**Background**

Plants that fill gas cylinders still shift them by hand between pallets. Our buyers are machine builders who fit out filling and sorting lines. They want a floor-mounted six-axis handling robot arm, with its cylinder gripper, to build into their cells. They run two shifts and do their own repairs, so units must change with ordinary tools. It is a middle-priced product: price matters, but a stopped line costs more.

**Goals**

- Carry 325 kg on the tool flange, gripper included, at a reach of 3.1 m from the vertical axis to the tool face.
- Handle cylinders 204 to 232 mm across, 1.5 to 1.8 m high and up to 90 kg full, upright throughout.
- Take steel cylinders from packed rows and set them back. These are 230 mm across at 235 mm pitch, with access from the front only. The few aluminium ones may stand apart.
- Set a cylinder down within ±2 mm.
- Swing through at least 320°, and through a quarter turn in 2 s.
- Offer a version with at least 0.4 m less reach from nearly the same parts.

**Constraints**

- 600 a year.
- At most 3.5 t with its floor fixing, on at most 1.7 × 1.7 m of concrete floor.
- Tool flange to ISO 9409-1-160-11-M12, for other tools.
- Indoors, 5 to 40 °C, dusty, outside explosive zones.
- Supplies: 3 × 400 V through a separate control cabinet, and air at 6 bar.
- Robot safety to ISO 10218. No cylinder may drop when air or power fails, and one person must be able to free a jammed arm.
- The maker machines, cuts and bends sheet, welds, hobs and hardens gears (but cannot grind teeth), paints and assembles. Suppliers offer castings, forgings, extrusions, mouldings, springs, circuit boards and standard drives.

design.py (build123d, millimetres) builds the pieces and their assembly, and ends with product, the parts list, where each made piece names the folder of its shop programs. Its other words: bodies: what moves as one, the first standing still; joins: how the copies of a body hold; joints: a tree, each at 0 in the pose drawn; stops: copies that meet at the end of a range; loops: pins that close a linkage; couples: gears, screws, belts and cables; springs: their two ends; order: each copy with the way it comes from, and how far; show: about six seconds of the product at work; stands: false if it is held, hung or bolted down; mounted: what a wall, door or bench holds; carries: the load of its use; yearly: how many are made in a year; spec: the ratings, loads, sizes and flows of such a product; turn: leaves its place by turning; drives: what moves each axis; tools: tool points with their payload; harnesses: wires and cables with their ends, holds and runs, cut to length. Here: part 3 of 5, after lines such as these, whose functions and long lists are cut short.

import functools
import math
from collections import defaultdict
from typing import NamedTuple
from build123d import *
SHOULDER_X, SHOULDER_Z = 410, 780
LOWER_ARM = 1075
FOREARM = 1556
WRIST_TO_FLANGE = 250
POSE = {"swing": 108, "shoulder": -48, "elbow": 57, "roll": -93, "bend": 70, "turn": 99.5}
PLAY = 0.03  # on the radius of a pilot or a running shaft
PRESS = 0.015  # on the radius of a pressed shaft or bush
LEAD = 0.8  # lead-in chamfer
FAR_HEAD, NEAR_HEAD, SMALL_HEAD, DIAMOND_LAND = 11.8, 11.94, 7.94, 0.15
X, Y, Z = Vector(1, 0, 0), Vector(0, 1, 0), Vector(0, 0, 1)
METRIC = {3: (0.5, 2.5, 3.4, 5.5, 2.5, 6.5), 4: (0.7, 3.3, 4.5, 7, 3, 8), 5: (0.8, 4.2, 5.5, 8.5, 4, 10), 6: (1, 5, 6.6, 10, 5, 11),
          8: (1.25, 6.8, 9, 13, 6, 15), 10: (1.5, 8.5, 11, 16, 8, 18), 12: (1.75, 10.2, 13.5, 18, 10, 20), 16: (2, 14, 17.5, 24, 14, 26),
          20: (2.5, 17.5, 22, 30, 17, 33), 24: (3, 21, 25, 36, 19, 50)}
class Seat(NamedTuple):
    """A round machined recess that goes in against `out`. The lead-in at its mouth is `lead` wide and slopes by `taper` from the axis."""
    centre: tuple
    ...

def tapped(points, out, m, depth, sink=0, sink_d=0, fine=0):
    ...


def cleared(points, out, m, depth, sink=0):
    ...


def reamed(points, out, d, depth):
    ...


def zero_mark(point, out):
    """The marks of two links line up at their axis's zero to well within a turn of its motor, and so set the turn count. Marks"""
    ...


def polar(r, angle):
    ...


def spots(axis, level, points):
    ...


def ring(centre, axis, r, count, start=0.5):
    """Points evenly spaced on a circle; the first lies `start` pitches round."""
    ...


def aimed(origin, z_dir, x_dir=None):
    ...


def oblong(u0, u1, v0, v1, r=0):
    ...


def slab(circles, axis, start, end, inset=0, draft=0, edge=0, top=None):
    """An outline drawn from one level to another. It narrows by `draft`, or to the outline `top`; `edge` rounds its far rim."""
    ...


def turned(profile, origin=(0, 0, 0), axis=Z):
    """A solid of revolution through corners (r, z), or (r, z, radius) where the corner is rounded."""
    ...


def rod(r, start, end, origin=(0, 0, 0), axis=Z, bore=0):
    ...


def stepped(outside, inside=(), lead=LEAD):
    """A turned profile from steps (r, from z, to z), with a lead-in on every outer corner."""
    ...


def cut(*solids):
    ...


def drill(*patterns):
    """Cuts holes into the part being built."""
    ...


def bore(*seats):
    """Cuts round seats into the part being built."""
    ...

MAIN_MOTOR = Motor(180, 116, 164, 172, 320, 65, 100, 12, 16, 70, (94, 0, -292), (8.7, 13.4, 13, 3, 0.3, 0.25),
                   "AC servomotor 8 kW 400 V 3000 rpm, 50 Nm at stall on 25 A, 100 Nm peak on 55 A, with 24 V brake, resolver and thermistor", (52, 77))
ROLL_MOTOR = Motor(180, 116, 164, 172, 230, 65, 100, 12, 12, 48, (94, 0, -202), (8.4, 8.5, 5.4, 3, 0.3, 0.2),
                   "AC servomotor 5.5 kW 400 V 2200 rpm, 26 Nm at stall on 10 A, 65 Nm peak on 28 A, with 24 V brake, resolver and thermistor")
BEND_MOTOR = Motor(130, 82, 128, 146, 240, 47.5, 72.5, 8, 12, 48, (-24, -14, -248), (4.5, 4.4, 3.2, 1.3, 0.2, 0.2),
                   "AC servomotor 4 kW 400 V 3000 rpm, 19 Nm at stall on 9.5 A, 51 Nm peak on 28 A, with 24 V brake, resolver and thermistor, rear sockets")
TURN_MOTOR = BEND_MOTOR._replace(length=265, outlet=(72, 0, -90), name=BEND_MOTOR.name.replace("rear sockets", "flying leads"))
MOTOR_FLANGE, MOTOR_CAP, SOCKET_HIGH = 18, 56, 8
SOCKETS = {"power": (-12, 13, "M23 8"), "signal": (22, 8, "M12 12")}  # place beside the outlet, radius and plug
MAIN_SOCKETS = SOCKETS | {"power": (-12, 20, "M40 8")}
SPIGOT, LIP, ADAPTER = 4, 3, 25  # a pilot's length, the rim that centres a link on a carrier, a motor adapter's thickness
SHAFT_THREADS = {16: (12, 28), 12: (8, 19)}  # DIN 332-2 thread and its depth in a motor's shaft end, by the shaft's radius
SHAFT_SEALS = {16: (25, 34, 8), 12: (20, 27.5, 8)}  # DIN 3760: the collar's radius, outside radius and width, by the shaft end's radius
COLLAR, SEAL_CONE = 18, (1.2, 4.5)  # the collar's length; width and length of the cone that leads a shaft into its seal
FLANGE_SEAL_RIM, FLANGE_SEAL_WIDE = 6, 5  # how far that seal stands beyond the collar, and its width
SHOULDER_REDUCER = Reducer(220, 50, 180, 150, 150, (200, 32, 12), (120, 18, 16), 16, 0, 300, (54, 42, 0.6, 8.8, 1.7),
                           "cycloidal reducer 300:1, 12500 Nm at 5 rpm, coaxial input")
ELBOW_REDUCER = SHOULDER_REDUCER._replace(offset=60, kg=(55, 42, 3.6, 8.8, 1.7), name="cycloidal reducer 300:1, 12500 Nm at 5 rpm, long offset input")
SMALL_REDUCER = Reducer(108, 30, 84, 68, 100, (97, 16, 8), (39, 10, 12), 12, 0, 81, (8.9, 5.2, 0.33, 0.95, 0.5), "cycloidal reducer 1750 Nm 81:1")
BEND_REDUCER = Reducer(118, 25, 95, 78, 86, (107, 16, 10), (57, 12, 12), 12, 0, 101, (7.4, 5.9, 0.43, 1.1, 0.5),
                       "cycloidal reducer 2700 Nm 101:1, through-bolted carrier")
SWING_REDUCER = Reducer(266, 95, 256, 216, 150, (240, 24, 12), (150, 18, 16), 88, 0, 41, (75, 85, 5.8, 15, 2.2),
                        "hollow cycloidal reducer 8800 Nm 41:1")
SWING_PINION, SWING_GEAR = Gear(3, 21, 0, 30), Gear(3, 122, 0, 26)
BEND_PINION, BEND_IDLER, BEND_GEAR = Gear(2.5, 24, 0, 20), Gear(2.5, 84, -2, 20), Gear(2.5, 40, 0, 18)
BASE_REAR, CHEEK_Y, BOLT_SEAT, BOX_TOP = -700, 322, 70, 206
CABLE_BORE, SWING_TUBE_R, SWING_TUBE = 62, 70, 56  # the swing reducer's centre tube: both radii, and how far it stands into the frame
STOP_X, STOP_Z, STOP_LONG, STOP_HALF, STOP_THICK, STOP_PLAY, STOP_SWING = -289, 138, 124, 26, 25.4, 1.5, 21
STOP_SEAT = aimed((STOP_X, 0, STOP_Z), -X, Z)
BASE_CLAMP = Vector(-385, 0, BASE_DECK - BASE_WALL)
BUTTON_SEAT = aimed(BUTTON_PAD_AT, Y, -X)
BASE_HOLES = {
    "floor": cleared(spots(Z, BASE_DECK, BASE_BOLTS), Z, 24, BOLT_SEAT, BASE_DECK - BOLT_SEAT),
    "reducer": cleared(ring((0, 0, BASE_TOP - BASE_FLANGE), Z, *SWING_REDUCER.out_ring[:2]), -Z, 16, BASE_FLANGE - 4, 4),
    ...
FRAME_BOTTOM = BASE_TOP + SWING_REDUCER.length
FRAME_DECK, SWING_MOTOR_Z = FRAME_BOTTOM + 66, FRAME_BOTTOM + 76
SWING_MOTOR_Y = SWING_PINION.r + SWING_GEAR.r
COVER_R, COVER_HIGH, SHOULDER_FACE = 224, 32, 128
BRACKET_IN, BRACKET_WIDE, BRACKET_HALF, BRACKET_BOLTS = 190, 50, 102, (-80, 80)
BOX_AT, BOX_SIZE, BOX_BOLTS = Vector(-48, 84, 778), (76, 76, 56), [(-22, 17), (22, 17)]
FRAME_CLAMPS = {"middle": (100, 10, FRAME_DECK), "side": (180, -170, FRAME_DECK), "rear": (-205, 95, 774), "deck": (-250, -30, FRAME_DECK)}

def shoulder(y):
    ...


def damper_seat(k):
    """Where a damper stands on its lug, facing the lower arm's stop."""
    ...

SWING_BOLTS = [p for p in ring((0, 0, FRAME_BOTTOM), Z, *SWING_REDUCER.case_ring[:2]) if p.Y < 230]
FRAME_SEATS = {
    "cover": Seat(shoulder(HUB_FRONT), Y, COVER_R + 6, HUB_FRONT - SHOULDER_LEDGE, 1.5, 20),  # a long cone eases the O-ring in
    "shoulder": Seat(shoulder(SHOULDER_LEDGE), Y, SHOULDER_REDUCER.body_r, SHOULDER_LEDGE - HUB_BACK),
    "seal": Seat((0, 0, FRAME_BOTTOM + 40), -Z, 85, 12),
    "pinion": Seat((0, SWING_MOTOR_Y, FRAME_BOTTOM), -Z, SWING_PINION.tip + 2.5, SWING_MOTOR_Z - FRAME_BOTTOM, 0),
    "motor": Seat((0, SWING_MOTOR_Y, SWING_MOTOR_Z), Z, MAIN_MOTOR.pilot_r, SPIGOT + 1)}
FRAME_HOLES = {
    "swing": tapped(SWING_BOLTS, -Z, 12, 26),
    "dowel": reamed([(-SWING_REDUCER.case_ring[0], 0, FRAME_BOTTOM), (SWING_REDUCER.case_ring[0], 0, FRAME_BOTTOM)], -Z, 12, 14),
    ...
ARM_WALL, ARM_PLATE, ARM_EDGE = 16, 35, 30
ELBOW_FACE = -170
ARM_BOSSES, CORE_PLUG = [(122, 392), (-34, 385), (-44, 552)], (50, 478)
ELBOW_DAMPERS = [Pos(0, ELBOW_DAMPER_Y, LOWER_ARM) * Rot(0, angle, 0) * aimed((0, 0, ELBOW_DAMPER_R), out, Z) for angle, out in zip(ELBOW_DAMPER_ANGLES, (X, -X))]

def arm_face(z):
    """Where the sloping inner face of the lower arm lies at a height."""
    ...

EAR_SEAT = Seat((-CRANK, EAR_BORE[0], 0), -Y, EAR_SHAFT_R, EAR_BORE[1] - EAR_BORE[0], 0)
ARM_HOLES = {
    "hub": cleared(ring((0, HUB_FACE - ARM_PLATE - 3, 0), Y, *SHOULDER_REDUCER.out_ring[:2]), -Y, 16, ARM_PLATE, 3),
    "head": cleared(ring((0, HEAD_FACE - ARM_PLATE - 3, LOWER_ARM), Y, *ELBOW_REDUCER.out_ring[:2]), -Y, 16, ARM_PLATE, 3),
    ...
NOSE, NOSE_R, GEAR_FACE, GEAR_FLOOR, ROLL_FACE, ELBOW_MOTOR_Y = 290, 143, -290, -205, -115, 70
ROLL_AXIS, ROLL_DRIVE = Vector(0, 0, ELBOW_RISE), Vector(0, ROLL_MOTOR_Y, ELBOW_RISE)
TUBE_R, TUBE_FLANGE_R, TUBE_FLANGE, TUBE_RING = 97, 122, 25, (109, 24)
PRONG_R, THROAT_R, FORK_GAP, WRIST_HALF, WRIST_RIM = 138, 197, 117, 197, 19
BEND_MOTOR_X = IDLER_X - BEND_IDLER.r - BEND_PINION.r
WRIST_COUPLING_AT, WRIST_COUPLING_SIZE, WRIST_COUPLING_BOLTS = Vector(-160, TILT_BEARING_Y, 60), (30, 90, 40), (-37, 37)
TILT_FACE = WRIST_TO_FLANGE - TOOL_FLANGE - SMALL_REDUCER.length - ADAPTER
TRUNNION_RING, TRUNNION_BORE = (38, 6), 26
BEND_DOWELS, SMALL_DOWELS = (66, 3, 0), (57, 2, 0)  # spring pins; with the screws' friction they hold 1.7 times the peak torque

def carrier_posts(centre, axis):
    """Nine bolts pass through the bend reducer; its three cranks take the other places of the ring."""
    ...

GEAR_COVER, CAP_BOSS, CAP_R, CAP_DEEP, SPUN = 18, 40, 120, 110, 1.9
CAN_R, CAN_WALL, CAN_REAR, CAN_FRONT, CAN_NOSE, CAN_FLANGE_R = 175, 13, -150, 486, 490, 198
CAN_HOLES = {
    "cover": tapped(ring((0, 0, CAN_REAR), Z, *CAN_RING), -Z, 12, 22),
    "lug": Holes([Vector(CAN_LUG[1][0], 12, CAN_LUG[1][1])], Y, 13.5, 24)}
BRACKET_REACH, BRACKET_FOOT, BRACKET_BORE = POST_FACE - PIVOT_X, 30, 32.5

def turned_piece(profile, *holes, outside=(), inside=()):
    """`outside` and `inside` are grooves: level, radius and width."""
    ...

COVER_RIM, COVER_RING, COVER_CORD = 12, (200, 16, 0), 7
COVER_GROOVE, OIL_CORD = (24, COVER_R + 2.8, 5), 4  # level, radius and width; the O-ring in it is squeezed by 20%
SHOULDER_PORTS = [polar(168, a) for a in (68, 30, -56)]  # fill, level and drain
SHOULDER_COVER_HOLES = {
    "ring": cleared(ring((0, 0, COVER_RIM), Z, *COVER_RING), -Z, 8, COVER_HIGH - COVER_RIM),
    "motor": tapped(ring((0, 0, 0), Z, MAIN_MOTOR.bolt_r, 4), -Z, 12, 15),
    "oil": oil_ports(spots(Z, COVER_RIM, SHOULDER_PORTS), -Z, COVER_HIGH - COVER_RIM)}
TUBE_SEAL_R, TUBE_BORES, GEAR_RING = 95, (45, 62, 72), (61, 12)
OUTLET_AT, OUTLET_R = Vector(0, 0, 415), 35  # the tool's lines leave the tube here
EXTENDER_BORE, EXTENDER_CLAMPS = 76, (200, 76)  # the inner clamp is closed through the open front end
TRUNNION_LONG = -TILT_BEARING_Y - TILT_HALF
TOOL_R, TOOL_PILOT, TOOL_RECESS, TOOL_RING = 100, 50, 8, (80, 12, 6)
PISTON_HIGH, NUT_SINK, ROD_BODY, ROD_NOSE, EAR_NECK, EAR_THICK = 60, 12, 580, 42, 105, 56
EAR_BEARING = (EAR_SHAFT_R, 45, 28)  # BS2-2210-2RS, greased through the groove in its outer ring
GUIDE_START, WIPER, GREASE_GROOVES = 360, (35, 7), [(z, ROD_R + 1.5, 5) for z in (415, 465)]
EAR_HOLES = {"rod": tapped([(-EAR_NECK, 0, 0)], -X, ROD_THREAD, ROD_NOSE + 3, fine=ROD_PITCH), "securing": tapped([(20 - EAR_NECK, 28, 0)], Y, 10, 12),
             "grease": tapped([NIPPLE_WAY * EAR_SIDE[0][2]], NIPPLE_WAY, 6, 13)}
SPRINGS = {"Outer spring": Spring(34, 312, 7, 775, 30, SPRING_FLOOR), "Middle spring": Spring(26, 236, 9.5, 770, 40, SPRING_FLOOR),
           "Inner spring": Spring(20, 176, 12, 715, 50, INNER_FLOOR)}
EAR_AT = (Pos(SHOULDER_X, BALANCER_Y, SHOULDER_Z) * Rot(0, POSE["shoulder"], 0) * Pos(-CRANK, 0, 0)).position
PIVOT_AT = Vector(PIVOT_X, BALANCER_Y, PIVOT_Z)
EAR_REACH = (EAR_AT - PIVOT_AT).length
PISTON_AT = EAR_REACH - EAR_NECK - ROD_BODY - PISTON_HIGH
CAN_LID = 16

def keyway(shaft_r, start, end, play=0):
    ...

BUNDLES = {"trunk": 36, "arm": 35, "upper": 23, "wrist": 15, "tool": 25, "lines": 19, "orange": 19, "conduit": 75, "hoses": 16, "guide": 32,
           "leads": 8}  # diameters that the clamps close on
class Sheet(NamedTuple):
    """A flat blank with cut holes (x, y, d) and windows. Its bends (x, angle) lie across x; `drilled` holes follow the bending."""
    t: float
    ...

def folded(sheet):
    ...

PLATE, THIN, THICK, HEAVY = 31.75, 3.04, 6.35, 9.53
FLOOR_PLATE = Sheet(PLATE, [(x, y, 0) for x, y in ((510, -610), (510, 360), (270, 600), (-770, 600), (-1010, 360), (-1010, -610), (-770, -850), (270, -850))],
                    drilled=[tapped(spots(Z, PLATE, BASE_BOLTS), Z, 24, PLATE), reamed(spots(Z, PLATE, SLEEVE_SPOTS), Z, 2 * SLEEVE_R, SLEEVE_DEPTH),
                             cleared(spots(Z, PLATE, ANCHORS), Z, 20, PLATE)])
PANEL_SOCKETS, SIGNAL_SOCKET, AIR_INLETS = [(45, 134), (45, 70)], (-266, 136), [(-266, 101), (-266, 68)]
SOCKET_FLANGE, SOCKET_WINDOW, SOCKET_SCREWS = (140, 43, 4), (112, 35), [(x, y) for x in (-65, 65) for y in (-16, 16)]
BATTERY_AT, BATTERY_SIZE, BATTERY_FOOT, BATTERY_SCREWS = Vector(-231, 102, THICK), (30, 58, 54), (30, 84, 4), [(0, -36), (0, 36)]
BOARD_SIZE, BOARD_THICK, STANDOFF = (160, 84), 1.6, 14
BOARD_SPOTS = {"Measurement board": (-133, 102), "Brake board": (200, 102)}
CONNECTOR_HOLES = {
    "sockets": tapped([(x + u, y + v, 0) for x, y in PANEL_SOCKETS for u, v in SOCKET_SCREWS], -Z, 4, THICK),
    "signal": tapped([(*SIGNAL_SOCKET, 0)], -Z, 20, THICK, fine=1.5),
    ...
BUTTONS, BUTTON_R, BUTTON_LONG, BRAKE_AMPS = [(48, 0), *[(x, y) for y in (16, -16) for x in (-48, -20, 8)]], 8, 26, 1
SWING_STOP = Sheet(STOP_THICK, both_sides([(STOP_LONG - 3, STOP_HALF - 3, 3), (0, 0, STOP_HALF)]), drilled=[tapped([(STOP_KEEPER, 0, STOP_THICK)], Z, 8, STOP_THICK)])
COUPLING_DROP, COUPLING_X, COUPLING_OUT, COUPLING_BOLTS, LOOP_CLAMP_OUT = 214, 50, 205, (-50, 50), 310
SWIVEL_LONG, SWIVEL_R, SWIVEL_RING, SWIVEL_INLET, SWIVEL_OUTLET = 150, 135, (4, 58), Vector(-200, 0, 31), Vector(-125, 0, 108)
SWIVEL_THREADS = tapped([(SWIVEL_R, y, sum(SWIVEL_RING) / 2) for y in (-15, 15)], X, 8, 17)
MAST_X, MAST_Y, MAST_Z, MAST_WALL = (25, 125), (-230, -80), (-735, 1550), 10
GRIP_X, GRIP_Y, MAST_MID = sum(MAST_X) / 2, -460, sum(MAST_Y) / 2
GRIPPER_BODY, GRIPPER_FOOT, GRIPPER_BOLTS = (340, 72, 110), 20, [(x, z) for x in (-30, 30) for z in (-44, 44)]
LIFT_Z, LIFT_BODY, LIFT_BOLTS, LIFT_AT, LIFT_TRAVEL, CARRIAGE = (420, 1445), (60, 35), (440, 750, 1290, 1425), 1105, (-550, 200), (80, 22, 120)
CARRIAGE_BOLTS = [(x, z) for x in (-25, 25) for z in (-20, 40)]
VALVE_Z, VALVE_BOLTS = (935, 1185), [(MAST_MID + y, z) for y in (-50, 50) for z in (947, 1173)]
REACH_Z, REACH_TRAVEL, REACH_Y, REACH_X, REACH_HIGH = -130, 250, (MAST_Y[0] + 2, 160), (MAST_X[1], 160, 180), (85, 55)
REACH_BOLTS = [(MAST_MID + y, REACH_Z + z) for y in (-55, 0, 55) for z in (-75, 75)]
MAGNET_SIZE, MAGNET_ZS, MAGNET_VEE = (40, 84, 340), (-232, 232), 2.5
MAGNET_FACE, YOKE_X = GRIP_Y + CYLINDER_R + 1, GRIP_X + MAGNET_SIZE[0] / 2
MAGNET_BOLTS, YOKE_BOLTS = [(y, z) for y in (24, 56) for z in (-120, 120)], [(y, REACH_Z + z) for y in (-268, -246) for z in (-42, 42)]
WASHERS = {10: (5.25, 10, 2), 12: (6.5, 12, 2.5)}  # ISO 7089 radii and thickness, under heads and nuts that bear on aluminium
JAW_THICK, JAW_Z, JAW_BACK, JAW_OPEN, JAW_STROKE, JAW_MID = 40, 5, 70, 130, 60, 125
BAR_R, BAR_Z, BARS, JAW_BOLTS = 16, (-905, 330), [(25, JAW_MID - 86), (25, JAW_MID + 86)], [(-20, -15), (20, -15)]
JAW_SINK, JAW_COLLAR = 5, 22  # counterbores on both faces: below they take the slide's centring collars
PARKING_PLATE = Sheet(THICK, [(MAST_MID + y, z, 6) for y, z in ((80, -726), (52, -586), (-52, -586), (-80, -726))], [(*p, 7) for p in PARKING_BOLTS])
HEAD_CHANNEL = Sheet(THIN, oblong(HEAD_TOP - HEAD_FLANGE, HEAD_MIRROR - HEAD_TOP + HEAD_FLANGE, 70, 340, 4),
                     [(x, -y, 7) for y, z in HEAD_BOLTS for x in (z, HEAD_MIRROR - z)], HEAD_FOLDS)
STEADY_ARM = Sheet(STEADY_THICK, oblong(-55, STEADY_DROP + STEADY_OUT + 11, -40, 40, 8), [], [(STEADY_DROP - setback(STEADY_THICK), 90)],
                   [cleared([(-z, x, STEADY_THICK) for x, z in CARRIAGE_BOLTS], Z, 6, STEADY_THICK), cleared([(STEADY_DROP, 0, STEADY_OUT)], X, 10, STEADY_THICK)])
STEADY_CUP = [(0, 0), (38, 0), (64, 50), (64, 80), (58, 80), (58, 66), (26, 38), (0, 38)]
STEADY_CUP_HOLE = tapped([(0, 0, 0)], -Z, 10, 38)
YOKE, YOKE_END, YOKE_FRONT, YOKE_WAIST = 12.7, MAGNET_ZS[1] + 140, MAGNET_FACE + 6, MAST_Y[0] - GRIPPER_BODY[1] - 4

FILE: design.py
MAGNET_YOKE = Sheet(YOKE, [(-282, 8 - YOKE_END, 8), (-242, -188, 8), (-242, -70, 8), (YOKE_WAIST + 6, -56, -6), (YOKE_WAIST + 6, 56, -6), (-282, 70, 8),
                           (-282, YOKE_END - 8, 8), (YOKE_FRONT + 8, YOKE_END - 8, 8), (YOKE_FRONT + 8, 8 - YOKE_END, 8)],
                    drilled=[tapped(spots(Z, YOKE, YOKE_BOLTS), Z, 8, YOKE),
                             cleared(spots(Z, YOKE, [(MAGNET_FACE + y, level + z) for level in MAGNET_ZS for y, z in MAGNET_BOLTS]), Z, 8, YOKE)])


def make_magnet_yoke():
    return folded(MAGNET_YOKE)


def make_parking_plate():
    return folded(PARKING_PLATE)


def make_head_channel():
    return folded(HEAD_CHANNEL)


def make_steady_arm():
    return folded(STEADY_ARM)


def make_steady_cup():
    return turned_piece(STEADY_CUP, STEADY_CUP_HOLE)


# ---------------------------------------------------------------- Bought: motors and reducers
def joined(*solids, less=(), holes=()):
    with BuildPart() as part:
        add(list(solids))
        for solid in less:
            cut(solid)
        drill(*holes)
    return part.part


def prism(across_flats, sides, start, end):
    return slab([(*polar(across_flats / 2 / math.cos(math.pi / sides), (k + 0.5) * 360 / sides), 0) for k in range(sides)], Z, start, end)


def block(x, y, z, r=0):
    return slab(oblong(*x, *y, r), Z, *z)


def motor_holes(motor):
    """The wrist motors are ordered with tapped flanges, as their screws come from the gear side."""
    points = ring((0, 0, 0), Z, motor.bolt_r, 4)
    return tapped(points, Z, 8, MOTOR_FLANGE) if motor.bolt == 8 else cleared(points, Z, motor.bolt, MOTOR_FLANGE)


def shaft_thread(motor):
    return tapped([(0, 0, motor.shaft)], Z, *SHAFT_THREADS[motor.shaft_r])


def outlet_way(motor):
    return -Z if motor is BEND_MOTOR else X


def sockets_of(motor):
    return MAIN_SOCKETS if motor is MAIN_MOTOR else SOCKETS


def spigot(r, start, end):
    """A pilot with a lead-in at its end."""
    back = end - math.copysign(LEAD, end - start)
    return turned([(0, start), (r, start), (r, back), (r - LEAD, end), (0, end)])


@functools.cache
def motor_parts(motor):
    back, shaft, half = -motor.length, motor.shaft_r, motor.body / 2
    notch, collar = 1.8 * motor.bolt, SHAFT_SEALS[shaft][0]
    room, seat, mouth, cap = motor.bolt_r - notch - 5, collar + 15, collar + FLANGE_SEAL_RIM, motor.cap / 2 - 8
    (rotor_r, stator_r), stack = motor.iron or (0.6 * room, room), (back + 94, -26)
    sockets = [(0, 13)] if motor is TURN_MOTOR else sockets_of(motor).values()
    lid_screws = ring((0, 0, back), Z, cap - 4, 4)
    with BuildPart() as case:
        add(block((-half, half), (-half, half), (-MOTOR_FLANGE, back + MOTOR_CAP), 8))
        cut(*[rod(notch, back, -MOTOR_FLANGE, p) for p in ring((0, 0, 0), Z, motor.bolt_r + 3, 4)])
        add(prism(motor.flange, 4, -MOTOR_FLANGE, 0) & rod(motor.corner_r, -MOTOR_FLANGE, 0))
        add(slab([(*polar(cap / math.cos(math.pi / 8), 22.5 + 45 * k), 8) for k in range(8)], Z, back + MOTOR_CAP, back, edge=5))
        cut(*[Rot(0, 0, 90 * k) * block((half - 3, half), (-half / 2, half / 2), (-MOTOR_FLANGE - 7, -MOTOR_FLANGE)) for k in range(4) if motor is MAIN_MOTOR])
        cut(*[rod(5, 0, 5, p, bore=4.25) for p in lid_screws], *[Pos(p) * prism(4, 6, 0, 3) for p in lid_screws])
        add([spigot(motor.pilot_r - PLAY, 0, SPIGOT), *[rod(r, -SOCKET_HIGH - 1, 0, Y * y + motor.outlet, outlet_way(motor)) for y, r, *_ in sockets]])
        cut(turned([(0, SPIGOT), (mouth, SPIGOT), (mouth, -2), (seat, -2), (seat, -18), (room, -18), (room, back + 56), (seat, back + 56),
                    (seat, back + 40), (room - 12, back + 40), (room - 12, back + 8), (0, back + 8)]), rod(stator_r, *stack))
        drill(motor_holes(motor))
    rotor = turned(stepped([(collar, back + 14, back + 56), (collar + 4, back + 56, back + 100), (rotor_r, back + 100, -32), (collar + 4, -32, -18),
                            (shaft + PRESS, -18, motor.shaft)], lead=0.5))
    track = turned([(0, -18), (collar, -18), (collar, COLLAR - SEAL_CONE[1]), (collar - SEAL_CONE[0], COLLAR), (0, COLLAR)])
    return {"case": case.part,
            "stator": joined(rod(stator_r, *stack, bore=rotor_r + 0.8)),
            "rotor": joined(rotor, track, keyway(shaft, motor.shaft - 1.6 * shaft, motor.shaft - 1, 0.02),
                            less=[rod(shaft_thread(motor).d / 2, motor.shaft - 1.75 * shaft, motor.shaft)]),
            "brake": joined(rod(room - 4, back + 56, back + 88, bore=collar + 4.5)),
            "resolver": joined(rod(seat + 6, back + 18, back + 40, bore=collar + 0.5)),
            "bearing": joined(rod(seat, 0.05, 15.95, bore=collar + PLAY))}


SWING_GEAR_Z = -34
STUB, OIL_PORT_R = 22, 16


def carrier_holes(reducer):
    return tapped(ring((0, 0, reducer.length), Z, *reducer.out_ring[:2]), Z, reducer.out_ring[2], reducer.length / 5 - 1)


def carrier_dowels(reducer):
    places = {SWING_REDUCER: (BASE_HOLES["dowel"].points[0].Y, 2), BEND_REDUCER: BEND_DOWELS, SMALL_REDUCER: SMALL_DOWELS}
    return reamed(ring((0, 0, reducer.length), Z, *places.get(reducer, (reducer.out_ring[0], 1, 0))), Z, 12, 14)


def case_dowels(reducer):
    """A case with a pilot needs only one."""
    return reamed(ring((0, 0, 0), Z, reducer.case_ring[0], 2 if reducer is SWING_REDUCER else 1, 0), -Z, 12, 14)


def case_ports(reducer):
    """The swing reducer drains at its lowest point."""
    r, z, angles = {SWING_REDUCER: (reducer.body_r, 121, [90]), SMALL_REDUCER: (reducer.flange_r, 14, [45, 225])}.get(reducer, (0, 0, []))
    return [tapped([(*polar(r, angle), z)], Vector(polar(1, angle)), 10, r - reducer.carrier_r - 5, fine=1) for angle in angles]


COVER_THREADS = tapped(ring((0, 0, 0), Z, *COVER_RING), -Z, 8, 18)


@functools.cache
def reducer_parts(reducer):
    """Case with its pin ring, carrier with posts and cranks, the two discs, the two main bearings and the input."""
    long, r = reducer.length, reducer.carrier_r
    hollow, through = reducer is SWING_REDUCER, reducer is BEND_REDUCER
    inside, centre = r + 6, (0, -reducer.offset, 0)
    bolts, thread = ring((0, 0, 0), Z, *reducer.case_ring[:2]), reducer.case_ring[2]
    pins = case_dowels(reducer)
    with BuildPart() as case:
        add(turned([(inside, 0), (reducer.flange_r, 0), (reducer.flange_r, reducer.flange), (reducer.body_r - PLAY, reducer.flange),
                    (reducer.body_r - PLAY, long - 7), (reducer.body_r - 1, long - 6), (r + 0.1, long - 6), (r + 0.1, 0.84 * long), (inside, 0.84 * long),
                    (inside, 0.66 * long), (r - 2, 0.66 * long), (r - 2, 0.34 * long), (inside, 0.34 * long)]))
        if hollow:
            pads = [Rot(0, 0, 15 * k + 7.5) for k in range(24)]
            add([at * block((262, 274), (-24, 24), (22, 84), 3) for at in pads])
            cut(*[at * rod(6, 254, 274, (0, 0, 54), X) for at in pads])
            drill(cleared([(p.X, -p.Y, long - 6) for p in SWING_BOLTS], Z, thread, long - 20, 14), pins, zero_mark((reducer.body_r, 0, long - 14), X))
        elif through:
            drill(cleared(bolts, -Z, thread, reducer.flange - 11, 11))
        else:
            add([rod(inside + 1, 0, 6), spigot(r - 8 - PLAY, 0, -SPIGOT)])
            cut(rod(reducer.shaft_r + 9 + PLAY, -SPIGOT, 6, centre))
            if reducer is SHOULDER_REDUCER:
                drill(cleared(bolts, -Z, thread, reducer.flange - 13, 13), COVER_THREADS)
                cut(*[rod(OIL_PORT_R, 0, 20, (*port, 0)) for port in SHOULDER_PORTS])
            else:
                drill(cleared(bolts, -Z, thread, reducer.flange))
            if reducer is ELBOW_REDUCER:
                cut(*[rod(OIL_PORT_R, -SPIGOT, 6, port) for port in ring((0, 0, 0), Z, 118, 4)])
                drill(pins, zero_mark((0, reducer.body_r, long - 14), Y))
            if reducer is SMALL_REDUCER:
                drill(zero_mark((0, -reducer.body_r, long - 11), -Y))
        drill(*case_ports(reducer))
    column_r = (r + SWING_TUBE_R) / 2 if hollow else reducer.out_ring[0] if through else 0.62 * r
    columns = [(p, column_r / (6 if k % 4 else 4.5)) for k, p in enumerate(ring((0, 0, 0), Z, column_r, 12, 0))]
    with BuildPart() as carrier:
        add(turned(stepped([(r - 2, 0.18 * long, 0.22 * long - 0.05), (r - 8, 0.22 * long - 0.05, 0.34 * long)], lead=0.5)))
        add(turned(stepped([(r - 8, 0.66 * long, 0.78 * long + 0.05), (r - PLAY, 0.78 * long + 0.05, long)], lead=0.5)))
        add([rod(size, 0.3 * long, 0.7 * long, p) for p, size in columns])
        if hollow:
            wide, tall = (2 * size for size in SEAL_CONE)
            add(turned([(0, -SWING_TUBE), (SWING_TUBE_R - wide, -SWING_TUBE), (SWING_TUBE_R, tall - SWING_TUBE), (SWING_TUBE_R, long), (0, long)]))
            add(rod(SWING_TUBE_R + 4, SWING_GEAR_Z - 3, SWING_GEAR_Z - 0.1))
            bore(Seat((0, 0, -SWING_TUBE), -Z, CABLE_BORE, long + SWING_TUBE))
        drill(carrier_dowels(reducer))
        if through:
            cut(rod(reducer.shaft_r + 9 + PLAY, 0, 0.5 * long), rod(reducer.shaft_r + 12.5, 0.24 * long - 0.1, 0.28 * long + 0.1))
            drill(cleared(carrier_posts((0, 0, 0.18 * long), Z), -Z, reducer.out_ring[2], long))
        else:
            drill(carrier_holes(reducer))
    shaft, end = reducer.shaft_r, 0.18 * long - 0.1
    if hollow:
        drive = joined(rod(shaft + 2 * PRESS, SWING_GEAR_Z, end), rod(shaft + 10, SWING_GEAR_Z + SWING_GEAR.end, end),
                       keyway(shaft, SWING_GEAR_Z + 1, SWING_GEAR_Z + SWING_GEAR.end, 0.02), less=[rod(SWING_TUBE_R + PLAY, -60, long)])
    elif through:
        drive = joined(rod(shaft + PRESS, -STUB, 0), rod(shaft + 9, BEND_GEAR.end - STUB, 0.34 * long), rod(shaft + 12, 0.24 * long, 0.28 * long),
                       keyway(shaft, 1 - STUB, BEND_GEAR.end - STUB, 0.02))
    else:
        start = ELBOW_FACE - ELBOW_MOTOR_Y + 20 if reducer.offset else -SPIGOT
        floor = min(start + 52, end)
        end = end if reducer.offset else 0.33 * long
        drive = joined(rod(shaft + 9, start, end), rod(shaft + 14, 6.1, 0.18 * long - 0.1),
                       less=[rod(shaft + PLAY, start, floor if reducer.offset else end), keyway(shaft, start, floor if reducer.offset else end)])
    middle = rod(SWING_TUBE_R + 4 if hollow else shaft + 10, 0, 0.66 * long)
    coaxial = not (hollow or through or reducer.offset)
    return {"case": case.part,
            "carrier": joined(carrier.part, less=[rod(shaft + 9 + PLAY, 0, 0.5 * long)] * coaxial),
            "input": drive,
            "disc": joined(rod(r - 2.5, 0, 0.14 * long), less=[middle, *[rod(size + 1.5, 0, long, p) for p, size in columns]]),
            "bearing": joined(rod(inside, 0, 0.12 * long, bore=r - 8 + PLAY))}


# ---------------------------------------------------------------- Bought: small parts
@functools.cache
def cap_screw(m, length):
    head, key = METRIC[m][3] / 2, METRIC[m][4]
    return joined(turned([(0, -length), (m / 2 - 0.5, -length), (m / 2, 0.5 - length), (m / 2, 0), (head, 0), (head, 0.9 * m), (0.88 * head, m), (0, m)]),
                  less=[prism(key, 6, 0.45 * m, m)])


def nut(m, across_flats, high):
    return joined(prism(across_flats, 6, 0, high), less=[rod(m / 2, 0, high)])


def diamond_pin(head):
    """Its shank is 0.02 tight. Four flats leave its head two narrow lands, on the y axis. Pin"""
    d, r = round(head), head / 2
    shank, half = d / 2 + 0.01, d + 1
    lead, land, slope = d / 10, DIAMOND_LAND * d / 2, math.tan(math.radians(30))
    tip = math.sqrt(r ** 2 - land ** 2) + land / slope
    with BuildPart() as pin:
        add(turned([(0, -half), (shank - lead, -half), (shank, lead - half), (shank, 0), (r, 0), (r, half - lead), (r - lead, half), (0, half)]))
        with BuildSketch():
            Circle(d)
            Polygon((tip * slope, 0), (0, tip), (-tip * slope, 0), (0, -tip), mode=Mode.SUBTRACT)
        extrude(amount=half, mode=Mode.SUBTRACT)
    return pin.part


def spring_pin(d, wall):
    """Slotted, and drawn as its holes squeeze it. Pin"""
    return joined(turned(stepped([(d / 2, 0, 2 * d)], [(d / 2 - wall, 0, 2 * d)], 0.4 * wall)), less=[block((0, d), (-0.5, 0.5), (0, 2 * d))])


def washer(m):
    inside, outside, thick = WASHERS[m]
    return joined(rod(outside, 0, thick, bore=inside))


def headless(m, long):
    """A set screw or taper plug."""
    return joined(rod(m / 2, -long, 0), less=[prism(m / 2, 6, -5, 0)])


def buffer(r, high, m, long):
    return turned_piece([(0, -long), (m / 2, -long), (m / 2, 0), (r, 0), (r - 0.15 * high, high, 0.2 * high), (0, high)])


def circlip(inside, outside, thick):
    return joined(rod(outside, 0, thick, bore=inside), less=[block((0, outside), (-inside / 6, inside / 6), (0, thick))])


def bearing_rings(size, spacers=0):
    """Inner ring with its rolling elements, and outer ring."""
    bore_r, outside, wide = size
    low, high = bore_r + 0.3 * (outside - bore_r), bore_r + 0.75 * (outside - bore_r)
    return (joined(rod(low, -spacers, wide + spacers, bore=bore_r), rod(high, 0.2 * wide, 0.8 * wide, bore=bore_r)),
            joined(rod(outside, 0, wide, bore=high - 1), less=[rod(high + PLAY, 0.2 * wide - PLAY, 0.8 * wide + PLAY)]))


def lip_seal(shaft_r, outside, wide):
    return turned_piece([(shaft_r + 1, 0), (outside, 0), (outside, wide), (outside - 1.5, wide), (outside - 1.5, 2), (shaft_r + 3, 2), (shaft_r + 2, wide - 1),
                         (shaft_r, wide - 1), (shaft_r, wide - 3)])


STUD, BULKHEAD = 12, 18


class Clamp(NamedTuple):
    """A rubber-lined pipe clamp on a hexagon post with a stud; the bundle lies along x. On a curved wall the hexagon begins at `foot`."""
    bundle: str
    high: float
    m: int = 8
    foot: float = 0


def cable_clamp(bundle, high, m, foot):
    r, half = BUNDLES[bundle] / 2, 1.5 * m
    return joined(rod(r + 5, -half, half, (0, 0, high), X), block((-10, 10), (-r - 13, r + 13), (high - 4, high + 4), 3), rod(m / 2, -1.5 * m, high),
                  prism(2 * m, 6, foot, high), less=[rod(r, -half, half, (0, 0, high), X)])


def bushing(form, *bores):
    """A split rubber bushing in a spun cover; its bores are (x, diameter)."""
    r = form[0][0]
    plug = turned([(0, -16), (r - 1, -16), (r + 6, -SPUN), (r, -SPUN), (r, 0), (r + 1.5, 0), (r - 2, 8), (0, 8)])
    return joined(plug, less=[rod(d / 2, -16, 8, (x, 0, 0)) for x, d in bores])


TUBE_GROMMET = [(OUTLET_R - 4, 62), (OUTLET_R, 62), (OUTLET_R, TUBE_R), (OUTLET_R + 5, TUBE_R), (OUTLET_R + 4, TUBE_R + 3), (OUTLET_R - 4, TUBE_R + 3, 2)]
# Its neck grips the turn motor's leads, and its bell lines the trunnion
LEAD_GRIP = -10
LEAD_GROMMET = [(BUNDLES["leads"] / 2, LEAD_GRIP - 6), (12, LEAD_GRIP - 6), (TRUNNION_BORE, 2), (TRUNNION_BORE, TRUNNION_LONG + 6), (TRUNNION_BORE + 4, TRUNNION_LONG + 6),
                (TRUNNION_BORE + 4, TRUNNION_LONG + 9), (TRUNNION_BORE - 3, TRUNNION_LONG + 9, 4), (12, LEAD_GRIP + 16), (BUNDLES["leads"] / 2, LEAD_GRIP + 6)]
GUIDE_MOUTH = [(12.5, -10), (13.5, -10), (14.05, -8), (14.05, 0), (15.8, 0), (15.8, 3, 1), (12.5, 3, 2)]
CONDUIT_CUFF = [(32, 2), (BUNDLES["conduit"] / 2, 2), (BUNDLES["conduit"] / 2, 20), (41, 20), (41, 125, 3), (36, 125, 2), (32, 20)]


def bulkhead(thread, r, outside, *passage):
    """Screws into the connector plate from outside; z points out."""
    return joined(prism(2 * r + 4, 6, 0, 6), rod(r, 0, outside), rod(thread / 2, -BULKHEAD, 0),
                  less=[rod(r - 4, 8, outside), *[rod(bore_r, -BULKHEAD, 8) for bore_r in passage]])


COUPLING_SIZE = (60, 140, 46)
COUPLING_THREADS = tapped([(0, y, 0) for y in COUPLING_BOLTS], Z, 8, 18)
SLIDE_THREADS = tapped(spots(Z, JAW_Z, JAW_BOLTS), Z, 10, 20)
CARRIAGE_THREADS = tapped(spots(Y, -LIFT_BODY[1] - CARRIAGE[1], CARRIAGE_BOLTS), -Y, 6, 13)
MAGNET_THREADS = tapped(spots(X, MAGNET_SIZE[0] / 2, MAGNET_BOLTS), X, 8, 14)
LIFT_MOTOR_AT, REACH_HEAD, REACH_GRIP = Vector(0, -50, 1395), (-278, MAST_Y[0] - 2), 38


def centred(size, z=0, r=4):
    return block((-size[0] / 2, size[0] / 2), (-size[1] / 2, size[1] / 2), (z, z + size[2]), r)


def panel_socket():
    long, wide = SOCKET_WINDOW
    return joined(centred(SOCKET_FLANGE), centred((long + 6, wide + 6, 28)), centred((long - 1, wide - 1, 12), -12), less=[centred((long - 1, wide - 1, 20), 12)],
                  holes=[cleared(spots(Z, 0, SOCKET_SCREWS), -Z, 4, SOCKET_FLANGE[2])])


def backup_battery():
    return joined(centred(BATTERY_SIZE, r=12), centred(BATTERY_FOOT), holes=[cleared(spots(Z, 0, BATTERY_SCREWS), -Z, 4, BATTERY_FOOT[2])])


def wrist_coupling():
    high = WRIST_COUPLING_SIZE[2]
    return joined(centred(WRIST_COUPLING_SIZE), holes=[cleared([(0, y, high) for y in WRIST_COUPLING_BOLTS], Z, 6, 18, high - 18)])


def swivel_parts():
    """The hub, which has the tool flange's pattern on both faces, and the ring; z runs out of the flange."""
    back, front = SWIVEL_RING
    places = ring((0, 0, 0), Z, *TOOL_RING)
    steps = [(TOOL_PILOT - PLAY, -SPIGOT, 0), (TOOL_R + 5, 0, back - 0.05), (TOOL_R, back - 0.05, front + 0.05), (TOOL_R + 5, front + 0.05, SWIVEL_LONG)]
    hub = joined(turned(stepped(steps)), block((SWIVEL_OUTLET.X, 0), (-27, 27), (SWIVEL_OUTLET.Z - 39, SWIVEL_OUTLET.Z + 39), 3),
                 less=[rod(TOOL_PILOT, SWIVEL_LONG - TOOL_RECESS, SWIVEL_LONG)],
                 holes=[cleared(places[1:], -Z, 12, SWIVEL_LONG), reamed(places[:1], -Z, 12, 14), reamed([places[0] + Z * SWIVEL_LONG], Z, 12, 14)])
    outer = joined(rod(SWIVEL_R - 3, back, front), block((SWIVEL_INLET.X, SWIVEL_R), (-40, 40), SWIVEL_RING, 3), less=[rod(TOOL_R + PLAY, back, front)],
                   holes=[SWIVEL_THREADS])
    return hub, outer


def gripper_parts():
    """Long-stroke parallel gripper, about the middle of its mounting face, and one of its slides."""
    long, deep, high = GRIPPER_BODY
    reach = JAW_OPEN + 35
    ways = [block((side * (reach - 70 - JAW_STROKE), side * reach)[::side], y, z)
            for side in (1, -1) for y, z in (((-deep, -40), (-22, 6)), ((-52, -30), (-32, 16)))]
    body = joined(block((-long / 2, long / 2), (-deep, 0), (-high / 2, high / 2), 4), less=ways,
                  holes=[cleared(spots(Y, -deep, GRIPPER_BOLTS), -Y, 8, GRIPPER_FOOT, deep - GRIPPER_FOOT)])
    root = GRIP_Y + JAW_MID - MAST_Y[0]
    collars = [rod(JAW_COLLAR / 2 - PLAY, 0, JAW_SINK - 0.5, p, bore=METRIC[10][2] / 2) for p in SLIDE_THREADS.points]
    slide = joined(block((-35, 35), (root + 40, 0), (-21.9, JAW_Z)), block((-35, 35), (root + 30.05, root + 51.95), (-31.95, 15.95)), *collars,
                   holes=[SLIDE_THREADS])
    return body, slide


def lift_parts():
    """Ball-screw axis with its carriage, about the centre line of its mounting face, and its belt drive and motor."""
    wide, deep = LIFT_BODY
    way = [LIFT_AT + travel + side * CARRIAGE[2] / 2 for travel, side in zip(LIFT_TRAVEL, (-1, 1))]
    rail = joined(block((-wide / 2, wide / 2), (-deep, 0), LIFT_Z, 3), less=[block((-12, 12), (-deep, -20), way), block((-22, 22), (-29, -17), way)],
                  holes=[cleared([(0, -deep, z) for z in LIFT_BOLTS], -Y, 6, 8, deep - 8)._replace(d=7)])  # ISO 273 coarse, as the holes lie far apart
    span = (-CARRIAGE[2] / 2, CARRIAGE[2] / 2)
    carriage = joined(block((-CARRIAGE[0] / 2, CARRIAGE[0] / 2), (-deep - CARRIAGE[1], -deep - 1), span, 3), block((-11, 11), (-deep - 2, -20), span),
                      block((-21.95, 21.95), (-28.95, -17.05), span), holes=[CARRIAGE_THREADS])
    pulley = (MAST_Y[0] - deep / 2, LIFT_MOTOR_AT.Z + 10)
    drive = joined(slab([(LIFT_MOTOR_AT.Y, LIFT_MOTOR_AT.Z, 84), (*pulley, 40)], X, MAST_X[0] - 4, -20, edge=6), rod(15, 0, GRIP_X - wide / 2, (0, *pulley), X),
                   turned([(0, -150), (62, -150, 14), (62, -110), (72, -110), (72, -20), (0, -20)], LIFT_MOTOR_AT, X))
    return rail, carriage, drive


def reach_parts():
    """Pneumatic slide on ball rails: its body, and the beam with the head that carries the yoke."""
    (foot, top, outer), (body_z, beam_z) = REACH_X, ((REACH_Z - half, REACH_Z + half) for half in REACH_HIGH)

    def rails(play):
        return [block((x[0] - play, x[1] + play), REACH_Y, (REACH_Z - half - play, REACH_Z + half + play)) for x, half in (((top - 24, top - 10), 50), ((top - 12, top + 2), 36))]

    body = joined(block((foot, top), REACH_Y, body_z, 3), less=rails(0.05), holes=[cleared(spots(X, top, REACH_BOLTS), X, 8, 20, top - foot - 20)])
    beam = joined(block((top + 1, outer), (REACH_HEAD[0], REACH_Y[1]), beam_z, 3), block((YOKE_X + YOKE, outer), REACH_HEAD, beam_z, 3), *rails(0),
                  holes=[cleared(spots(X, outer, YOKE_BOLTS), X, 8, REACH_GRIP, outer - YOKE_X - YOKE - REACH_GRIP)])
    return body, beam


def magnet():
    """Drawn about the bottom of the vee in its pole shoes."""
    wide, deep, long = MAGNET_SIZE
    side = [(wide / 2, -MAGNET_VEE, 0), (wide / 2 - 4, deep - 4, 4), (4 - wide / 2, deep - 4, 4), (-wide / 2, -MAGNET_VEE, 0), (0, 0, 0)]
    return joined(slab(side, Z, -long / 2, long / 2), holes=[MAGNET_THREADS])


def valve_terminal():
    valves = [block((-50, 6), (-205, -45), (z, z + 26), 4) for z in range(VALVE_Z[0] + 30, VALVE_Z[1] - 40, 33)]
    return joined(block((5, MAST_X[0]), (-215, -25), VALVE_Z, 3), block((-25, 6), (-212, -25), (VALVE_Z[0] + 24, VALVE_Z[1] - 24)), *valves,
                  holes=[cleared(spots(X, 5, VALVE_BOLTS), -X, 6, MAST_X[0] - 5)])


# ---------------------------------------------------------------- Where the links stand
FRAME = Pos(0, 0, PLATE) * Rot(0, 0, 180)
BASE = FRAME * Rot(0, 0, -POSE["swing"])
LOWER = FRAME * Pos(SHOULDER_X, 0, SHOULDER_Z) * Rot(0, POSE["shoulder"], 0)
HOUSING = LOWER * Pos(0, 0, LOWER_ARM) * Rot(0, POSE["elbow"], 0)
TUBE = HOUSING * Pos(ROLL_AXIS) * Rot(POSE["roll"], 0, 0)
WRIST = TUBE * Pos(FOREARM, 0, 0)
TILT = WRIST * Rot(0, POSE["bend"], 0)
TOOL = TILT * Pos(WRIST_TO_FLANGE, 0, 0) * Rot(POSE["turn"], 0, 0)
GRIPPER = TOOL * Pos(SWIVEL_LONG, 0, 0)
CAN = FRAME * aimed(PIVOT_AT, EAR_AT - PIVOT_AT, (EAR_AT - PIVOT_AT).cross(Y))
EAR = CAN * aimed((0, 0, EAR_REACH), Y, Z)
PANEL = BASE * aimed((BASE_REAR - THICK, 0, 0), X, Y)
STOP = BASE * STOP_SEAT * Pos(0, 0, STOP_PLAY)
NOSE_PLATE = HOUSING * aimed(ROLL_AXIS + X * NOSE, X, Z)
COUPLING = HOUSING * Pos(COUPLING_X, ELBOW_MOTOR_Y + COUPLING_OUT, -COUPLING_DROP)
WRIST_COUPLING = WRIST * aimed(WRIST_COUPLING_AT, -Y, X)
MAST_FACE = GRIPPER * Pos(GRIP_X, MAST_Y[0], 0)

# Each drive's place: z toward its output, x toward a motor's socket.
MOTORS = {
    "swing": ("Main motor", MAIN_MOTOR, "frame", FRAME * aimed((0, SWING_MOTOR_Y, SWING_MOTOR_Z), -Z, X)),
    "shoulder": ("Main motor", MAIN_MOTOR, "frame", FRAME * aimed(shoulder(SHOULDER_FACE + COVER_HIGH), -Y, -Z)),
    "elbow": ("Main motor", MAIN_MOTOR, "housing", HOUSING * aimed((0, ELBOW_MOTOR_Y, -ELBOW_REDUCER.offset), -Y, X)),
    "roll": ("Roll motor", ROLL_MOTOR, "housing", HOUSING * aimed(ROLL_DRIVE + X * (ROLL_FACE + SMALL_REDUCER.flange + ADAPTER), -X, -Z)),
    "bend": ("Bend motor", BEND_MOTOR, "forearm", WRIST * aimed((BEND_MOTOR_X, WRIST_HALF - ADAPTER, 0), Y, -X)),
    "turn": ("Turn motor", TURN_MOTOR, "tilt", TILT * aimed((TILT_FACE, 0, 0), X, -Y))}
REDUCERS = {"Swing reducer": SWING_REDUCER, "Shoulder reducer": SHOULDER_REDUCER, "Elbow reducer": ELBOW_REDUCER,
            "Small reducer": SMALL_REDUCER, "Bend reducer": BEND_REDUCER}

# ---------------------------------------------------------------- Copies, in the order of assembly
# Structural screws are class 12.9, torqued and set with thread locker, which also seals those that reach an oil room. Joint faces
# round oil rooms take flange sealant, and the rooms are filled last. Locker, sealant and oil are no pieces
PLACES, BODIES, JOINS, UNITS, HOLDS = defaultdict(list), defaultdict(list), [], {}, {}


def way(link, direction=Z):
    return (link * Pos(direction)).position - link.position


def at(link, point):
    return (link * Pos(point)).position


def copy(piece, body, place):
    PLACES[piece].append(place)
    BODIES[body].append(f"{piece}-{len(PLACES[piece])}")
    return BODIES[body][-1]


def bring(copies, link, *moves):
    """A step of assembly; the moves lead from the copies' place outward."""
    if len(moves) > 1:
        return {"put": copies, "path": [way(link, move) for move in moves]}
    return {"put": copies, **({"from": way(link, moves[0].normalized()), "travel": moves[0].length} if moves else {})}


def fit(piece, body, place, *moves, **joins):
    """One copy, brought in along its own axes; press="Frame-1" names a join."""
    name = copy(piece, body, place)
    JOINS.extend([name, other, kind] for kind, other in joins.items())
    return [bring([name], place, *moves)]


def group(name, steps, link, *moves):
    return [{"group": name, "steps": steps}, bring([f"@{name}"], link, *moves)]


def into(piece, body, link, holes, lift=0, travel=300, aside=None):
    """A copy at each of some holes, `lift` above where the thread or bore begins. Under an overhang they come in from both sides."""
    copies = [copy(piece, body, link * aimed(p + holes.out * (lift - holes.sink), holes.out)) for p in holes.points]
    if aside is None:
        return [bring(copies, link, holes.out * travel)]
    return [bring([c for c, p in zip(copies, holes.points) if p.dot(side) > 0], link, holes.out * travel, side)
            for side in (aside, -aside) if any(p.dot(side) > 0 for p in holes.points)]


def screws(body, link, holes, grip, length, travel=300, aside=None):
    return into(f"Screw M{holes.d}x{length}", body, link, holes, grip, travel, aside)


def dowels(body, link, holes, host, kind="Dowel"):
    steps = into(f"{kind} {holes.d}", body, link, holes, -holes.d)
    JOINS.extend([name, host, "press"] for name in steps[0]["put"])
    return steps


def diamond_pins(body, link, holes, host, head, along=X):
    """Each clocks a mate that a pilot or a round dowel centres."""
    return [step for p in holes.points for step in fit(f"Diamond pin {head}", body, link * aimed(p, holes.out, along), Z * 300, press=host)]


def pin_pair(body, link, holes, host, head):
    first, second = holes.points
    return dowels(body, link, holes._replace(points=[first]), host) + diamond_pins(body, link, holes._replace(points=[second]), host, head, second - first)


def bearing(piece, inner_body, outer_body, place, move, *seats):
    """`seats` are the shaft and the housing that its rings are pressed to; a floating bearing has only the first."""
    rings = [copy(f"{piece} inner", inner_body, place), copy(f"{piece} outer", outer_body, place)]
    JOINS.extend([name, seat, "press"] for name, seat in zip(rings, seats))
    return [bring(rings, place, move)]


def motor(axis, *moves, key_angle=0):
    piece, size, body, place = MOTORS[axis]
    parts = {part: copy(f"{piece} {part}", body, place) for part in ("case", "stator", "brake", "resolver")}
    parts |= {f"bearing {z}": copy(f"{piece} bearing", body, place * Pos(0, 0, z)) for z in (-18, 40 - size.length)}
    parts["rotor"] = copy(f"{piece} rotor", f"{axis} rotor", place * Rot(0, 0, key_angle))
    UNITS[f"{axis} motor"] = parts
    return [bring(list(parts.values()), place, *moves)]


def reducer(axis, piece, case, carrier, drive, *moves):
    """case, carrier and drive are each a body and a place."""
    long = REDUCERS[piece].length
    parts = {part: copy(f"{piece} {part}", *where) for part, where in (("case", case), ("carrier", carrier), ("input", drive))}
    parts |= {f"bearing {z}": copy(f"{piece} bearing", case[0], case[1] * Pos(0, 0, z * long)) for z in (0.22, 0.66)}
    parts |= {f"disc {z}": copy(f"{piece} disc", carrier[0], carrier[1] * Pos(0, 0, z * long)) for z in (0.34, 0.52)}
    UNITS[f"{axis} reducer"] = parts
    plugs = [step for port in case_ports(REDUCERS[piece]) for step in into("Reducer plug", *case, port, -0.5, 40)]
    if plugs:
        return group(f"{axis} reducer", [bring(list(parts.values()), case[1]), *plugs], case[1], *moves)
    return [bring(list(parts.values()), case[1], *moves)]


# Clamps and bushings are split, and are closed once the lines lie in them; the order puts them in whole
CLAMPS = {"Trunk clamp": Clamp("trunk", 38), "Arm clamp": Clamp("arm", 45), "Inner clamp": Clamp("arm", 75, foot=8),
          "Upper clamp": Clamp("upper", 60), "Tool clamp": Clamp("tool", 34), "Orange clamp": Clamp("orange", 26), "Loop clamp": Clamp("wrist", 24),
          "Tube clamp": Clamp("wrist", EXTENDER_BORE, foot=0.6), "Conduit clamp": Clamp("conduit", 60), "Conduit post": Clamp("conduit", 148, 12),
          "Hose clamp": Clamp("hoses", 22), "Line clamp": Clamp("lines", 34), "Inner line clamp": Clamp("lines", 38, foot=0.6), "Lead clamp": Clamp("leads", 24),
          "Rear guide clamp": Clamp("guide", TUBE_BORES[2], foot=0.6), "Front guide clamp": Clamp("guide", EXTENDER_BORE, foot=0.6)}


def clamp(hold, piece, body, link, foot, out, along, *moves):
    place = link * aimed(foot, out, along)
    steps = fit(piece, body, place, *(moves or [Z * 200]))
    HOLDS[hold] = {"by": steps[0]["put"][0], "at": at(place, Z * CLAMPS[piece].high), "along": way(place, X)}
    return steps


def lock_nuts(body, link, holes):
    """Behind threads in sheet."""
    behind = holes._replace(points=[p - holes.out * holes.depth for p in holes.points], out=-holes.out)
    return into(f"Lock nut M{holes.d}" + f"x{holes.fine}" * bool(holes.fine), body, link, behind, travel=40)


def sheet_clamp(hold, piece, link, foot, out, along, *moves):
    return [*clamp(hold, piece, "housing", link, foot, out, along, *moves), *lock_nuts("housing", link, tapped([foot], out, 8, THICK))]


def earth_point(body, link, holes):
    return [*into("Lock washer", body, link, holes, travel=250), *into("Earth screw", body, link, holes, 0.8, 250)]


def spun_cover(hold, piece, seal, body, place):
    cover = fit(piece, body, place)
    steps = cover + fit(seal, body, place, Z * -60, snap=cover[0]["put"][0])
    HOLDS[hold] = {"by": steps[1]["put"][0], "at": at(place, Z * -4), "along": way(place)}
    return group(f"{hold} cover", steps, place, Z * -200)


def swing_steps():
    case, carrier = (link * aimed((0, 0, FRAME_BOTTOM), -Z, X) for link in (FRAME, BASE))
    drive, pinion, seal = case * Rot(0, 0, -90), MOTORS["swing"][3] * Rot(0, 0, -90), FRAME_SEATS["seal"]
    gearbox = [*reducer("swing", "Swing reducer", ("frame", case), ("base", carrier), ("swing gear", drive)),
               *fit("Swing gear", "swing gear", drive * Pos(0, 0, SWING_GEAR_Z), Z * -100, press="Swing reducer input-1")]
    base = [*fit("Base", "base", BASE), *pin_pair("base", BASE, BASE_HOLES["dowel"], "Base-1", FAR_HEAD),
            *fit("Swing stop", "stop", STOP, X * 150), *into("Keeper screw", "stop", STOP, SWING_STOP.drilled[0], travel=100)]
    column = [*fit("Frame", "frame", FRAME),
              *fit("Swing seal", "frame", FRAME * aimed(Vector(seal.centre) + Z * seal.depth, -Z), Z * 200, press="Frame-1"),
              *pin_pair("frame", FRAME, FRAME_HOLES["dowel"], "Frame-1", FAR_HEAD),
              *group("swing gearbox", gearbox, FRAME, Z * -300),
              *screws("frame", FRAME, FRAME_HOLES["swing"], SWING_REDUCER.length - 20, 150),
              *group("base", base, BASE, Z * -300),
              *screws("base", carrier, carrier_holes(SWING_REDUCER), BASE_HOLES["reducer"].depth, 60),
              *earth_point("base", BASE, BASE_HOLES["earth"]),
              *clamp("base", "Trunk clamp", "base", BASE, BASE_CLAMP, -Z, X)]
    return [*fit("Floor plate", "base", BASE * Pos(0, 0, -PLATE)),
            *into("Guide sleeve", "base", BASE * Pos(0, 0, -PLATE), FLOOR_PLATE.drilled[1]),
            *group("column", column, BASE, Z * 300),
            *into("Floor washer", "base", BASE, BASE_HOLES["floor"], 0, 120, Y * 600),
            *into("Floor bolt", "base", BASE, BASE_HOLES["floor"], 4, 150, Y * 600),
            *group("swing drive", [*motor("swing", key_angle=-90),
                                   *fit("Flange seal", "frame", MOTORS["swing"][3] * Pos(0, 0, SPIGOT - FLANGE_SEAL_WIDE), Z * 100, press="Main motor case-1"),
                                   *fit("Swing pinion", "swing rotor", pinion * Pos(0, 0, MAIN_MOTOR.shaft - SWING_PINION.end), Z * 80,
                                        press="Main motor rotor-1")], FRAME, Z * 400),
            *screws("frame", FRAME, FRAME_HOLES["motor"], MOTOR_FLANGE, 35, 400),
            *into("Breather", "frame", FRAME, FRAME_HOLES["oil"], travel=100),
            *fit("Cable liner", "base", BASE * Pos(0, 0, FRAME_BOTTOM + SWING_TUBE), Z * 700, press="Swing reducer carrier-1"),
            *into("Level plug", "frame", FRAME, FRAME_HOLES["level"], 1, 100),
            *earth_point("frame", FRAME, FRAME_HOLES["earth"]),
            *clamp("middle", "Trunk clamp", "frame", FRAME, FRAME_CLAMPS["middle"], Z, X),
            *clamp("side", "Arm clamp", "frame", FRAME, FRAME_CLAMPS["side"], Z, -Y),
            *clamp("rear", "Orange clamp", "frame", FRAME, FRAME_CLAMPS["rear"], Z, -X),
            *clamp("deck", "Orange clamp", "frame", FRAME, FRAME_CLAMPS["deck"], Z, X),
            *fit("Coupling box", "frame", FRAME * Pos(BOX_AT), Z * 300),
            *screws("frame", FRAME, FRAME_HOLES["box"], 16, 30),
            *[step for k in (0, 1) for step in fit("Damper", "frame", FRAME * damper_seat(k), Z * 20, way(damper_seat(k).inverse(), Y * -500))]]


def panel_steps():
    steps = fit("Connector plate", "base", PANEL)
    steps += [step for spot in PANEL_SOCKETS for step in fit("Panel socket", "base", PANEL * aimed(spot, -Z, X), Z * 100)]
    steps += [*screws("base", PANEL, CONNECTOR_HOLES["sockets"], SOCKET_FLANGE[2], 10), *into("Signal socket", "base", PANEL, CONNECTOR_HOLES["signal"]),
              *into("Air inlet", "base", PANEL, CONNECTOR_HOLES["air"]), *into("Standoff", "base", PANEL, CONNECTOR_HOLES["boards"]),
              *lock_nuts("base", PANEL, CONNECTOR_HOLES["signal"]), *lock_nuts("base", PANEL, CONNECTOR_HOLES["air"]),
              *fit("Backup battery", "base", PANEL * Pos(BATTERY_AT), Z * 100), *screws("base", PANEL, CONNECTOR_HOLES["battery"], BATTERY_FOOT[2], 10)]
    steps += [step for board, spot in BOARD_SPOTS.items() for step in fit(board, "base", PANEL * Pos(*spot, THICK + STANDOFF), Z * 100)]
    steps += [*screws("base", PANEL, CONNECTOR_HOLES["boards"], STANDOFF + BOARD_THICK, 6),
              *fit("Partition", "base", PANEL * Pos(0, 0, THICK), Z * 100), *screws("base", PANEL, CONNECTOR_HOLES["partition"], THIN, 10)]
    keys = fit("Button plate", "base", BASE * BUTTON_SEAT)
    for spot in BUTTONS:
        keys += [*fit("Brake button", "base", BASE * BUTTON_SEAT * Pos(*spot, THIN), Z * 60), *fit("Button nut", "base", BASE * BUTTON_SEAT * aimed(spot, -Z, X), Z * 60)]
    return [*group("panel", steps, PANEL, Z * -400), *screws("base", BASE, BASE_HOLES["plate"], THICK, 20),
            *group("buttons", keys, BASE, Y * 200), *screws("base", BASE, BASE_HOLES["buttons"], THIN, 16)]


def shoulder_steps():
    case = FRAME * aimed(shoulder(SHOULDER_FACE), -Y, X)
    carrier, cover = LOWER * aimed((0, SHOULDER_FACE, 0), -Y, X), case * Pos(0, 0, -COVER_HIGH)
    x, z = ARM_BOSSES[1]
    lid = [*fit("Shoulder cover", "frame", cover), *fit("Main shaft seal", "frame", cover * Pos(0, 0, SPIGOT + 1), Z * -60, press="Shoulder cover-1"),
           *fit("Cover O-ring", "frame", cover * Pos(0, 0, COVER_GROOVE[0] + COVER_GROOVE[2] / 2), Z * 40, press="Shoulder cover-1")]
    arm = [*fit("Lower arm", "lower arm", LOWER),
           *diamond_pins("lower arm", LOWER, ARM_HOLES["dowels"], "Lower arm-1", NEAR_HEAD),
           *[step for seat in ELBOW_DAMPERS for step in fit("Damper", "lower arm", LOWER * seat, Z * 300)],
           *clamp("inner", "Inner clamp", "lower arm", LOWER, (x, arm_face(z) - 14, z), -Y, Z, Z * 20, X * -z, Z * 400)]
    return [*reducer("shoulder", "Shoulder reducer", ("frame", case), ("lower arm", carrier), ("shoulder rotor", case * Rot(0, 0, -90)), Z * -400),
            *screws("frame", FRAME, FRAME_HOLES["shoulder"], SHOULDER_REDUCER.flange - 13, 60),
            *group("shoulder lid", lid, cover, Z * -300),
            *screws("frame", case, COVER_THREADS, COVER_HIGH - COVER_RIM, 35),
            # This outer ring only keeps dirt out of the gap; the oil's pressure does not reach it.
            *fit("Cover ring", "frame", cover * Pos(0, 0, 21 - COVER_CORD / 2), Z * -200, press="Shoulder cover-1"),
            *into("Oil plug", "frame", cover, SHOULDER_COVER_HOLES["oil"]),
            *group("lower arm", arm, LOWER, Y * -500),
            *screws("lower arm", carrier, carrier_holes(SHOULDER_REDUCER), ARM_PLATE, 60, 400),
            *motor("shoulder", Z * -300),
            *screws("frame", cover, SHOULDER_COVER_HOLES["motor"], MOTOR_FLANGE, 30, 400)]


def balancer_steps():
    piston = CAN * Pos(0, 0, PISTON_AT)
    plunger = [*fit("Piston rod", "piston", piston * Pos(0, 0, PISTON_HIGH)), *fit("Piston", "piston", piston, Z * -150),
               *fit("Piston nut", "piston", piston * Pos(0, 0, NUT_SINK) * Rot(180, 0, 0), Z * 80)]
    ear = [*fit("Ear", "piston", EAR), *bearing("Ear bearing", "lower arm", "piston", EAR * Pos(0, 0, -EAR_BEARING[2] / 2), Z * 100, "Ear shaft-1", "Ear-1"),
           *into("Grease nipple", "piston", EAR, EAR_HOLES["grease"], travel=40)]
    steps = [*fit("Balancer housing", "balancer", CAN),
             *fit("Guide bush", "balancer", CAN, Z * -700, press="Balancer housing-1"),
             *fit("Rod wiper", "balancer", CAN * Pos(0, 0, CAN_NOSE - WIPER[1]), Z * 60, press="Guide bush-1"),
             *[step for piece, spring in SPRINGS.items() for step in fit(piece, "balancer", piston * Pos(0, 0, spring.seat), Z * -700)],
             # A press holds the plunger in against the springs until the ear is on
             *group("plunger", plunger, CAN, Z * -800),
             *group("ear", ear, CAN, Z * 100),
             *into("Securing screw", "piston", EAR, EAR_HOLES["securing"], 10),
             *fit("Balancer cover", "balancer", CAN * aimed((0, 0, CAN_REAR), -Z, X), Z * 100),
             # Their hexagons break off, so that no key opens the cover on the loaded springs
             *into("Shear screw", "balancer", CAN, CAN_HOLES["cover"], CAN_LID)]
    for k, side in enumerate((Y, -Y), 1):
        place = FRAME * aimed(PIVOT_AT + side * BRACKET_IN, side, X)
        steps += group(f"pivot {k}", [*fit("Pivot bracket", "frame", place), *fit("Pivot bush", "frame", place, Z * -80, press=f"Pivot bracket-{k}")], place, Z * 120)
    return [*group("balancer", steps, FRAME, X * -900),
            *screws("frame", FRAME, FRAME_HOLES["brackets"], BRACKET_FOOT, 60, 200),
            # A spacer between ear and housing keeps the rod drawn out while the shaft goes in, with the lower arm upright
            *fit("Ear shaft", "lower arm", LOWER * aimed(EAR_SEAT.centre, Y), Z * -400, press="Lower arm-1"),
            *into("Securing screw", "lower arm", LOWER, ARM_HOLES["securing"], -6, 50)]
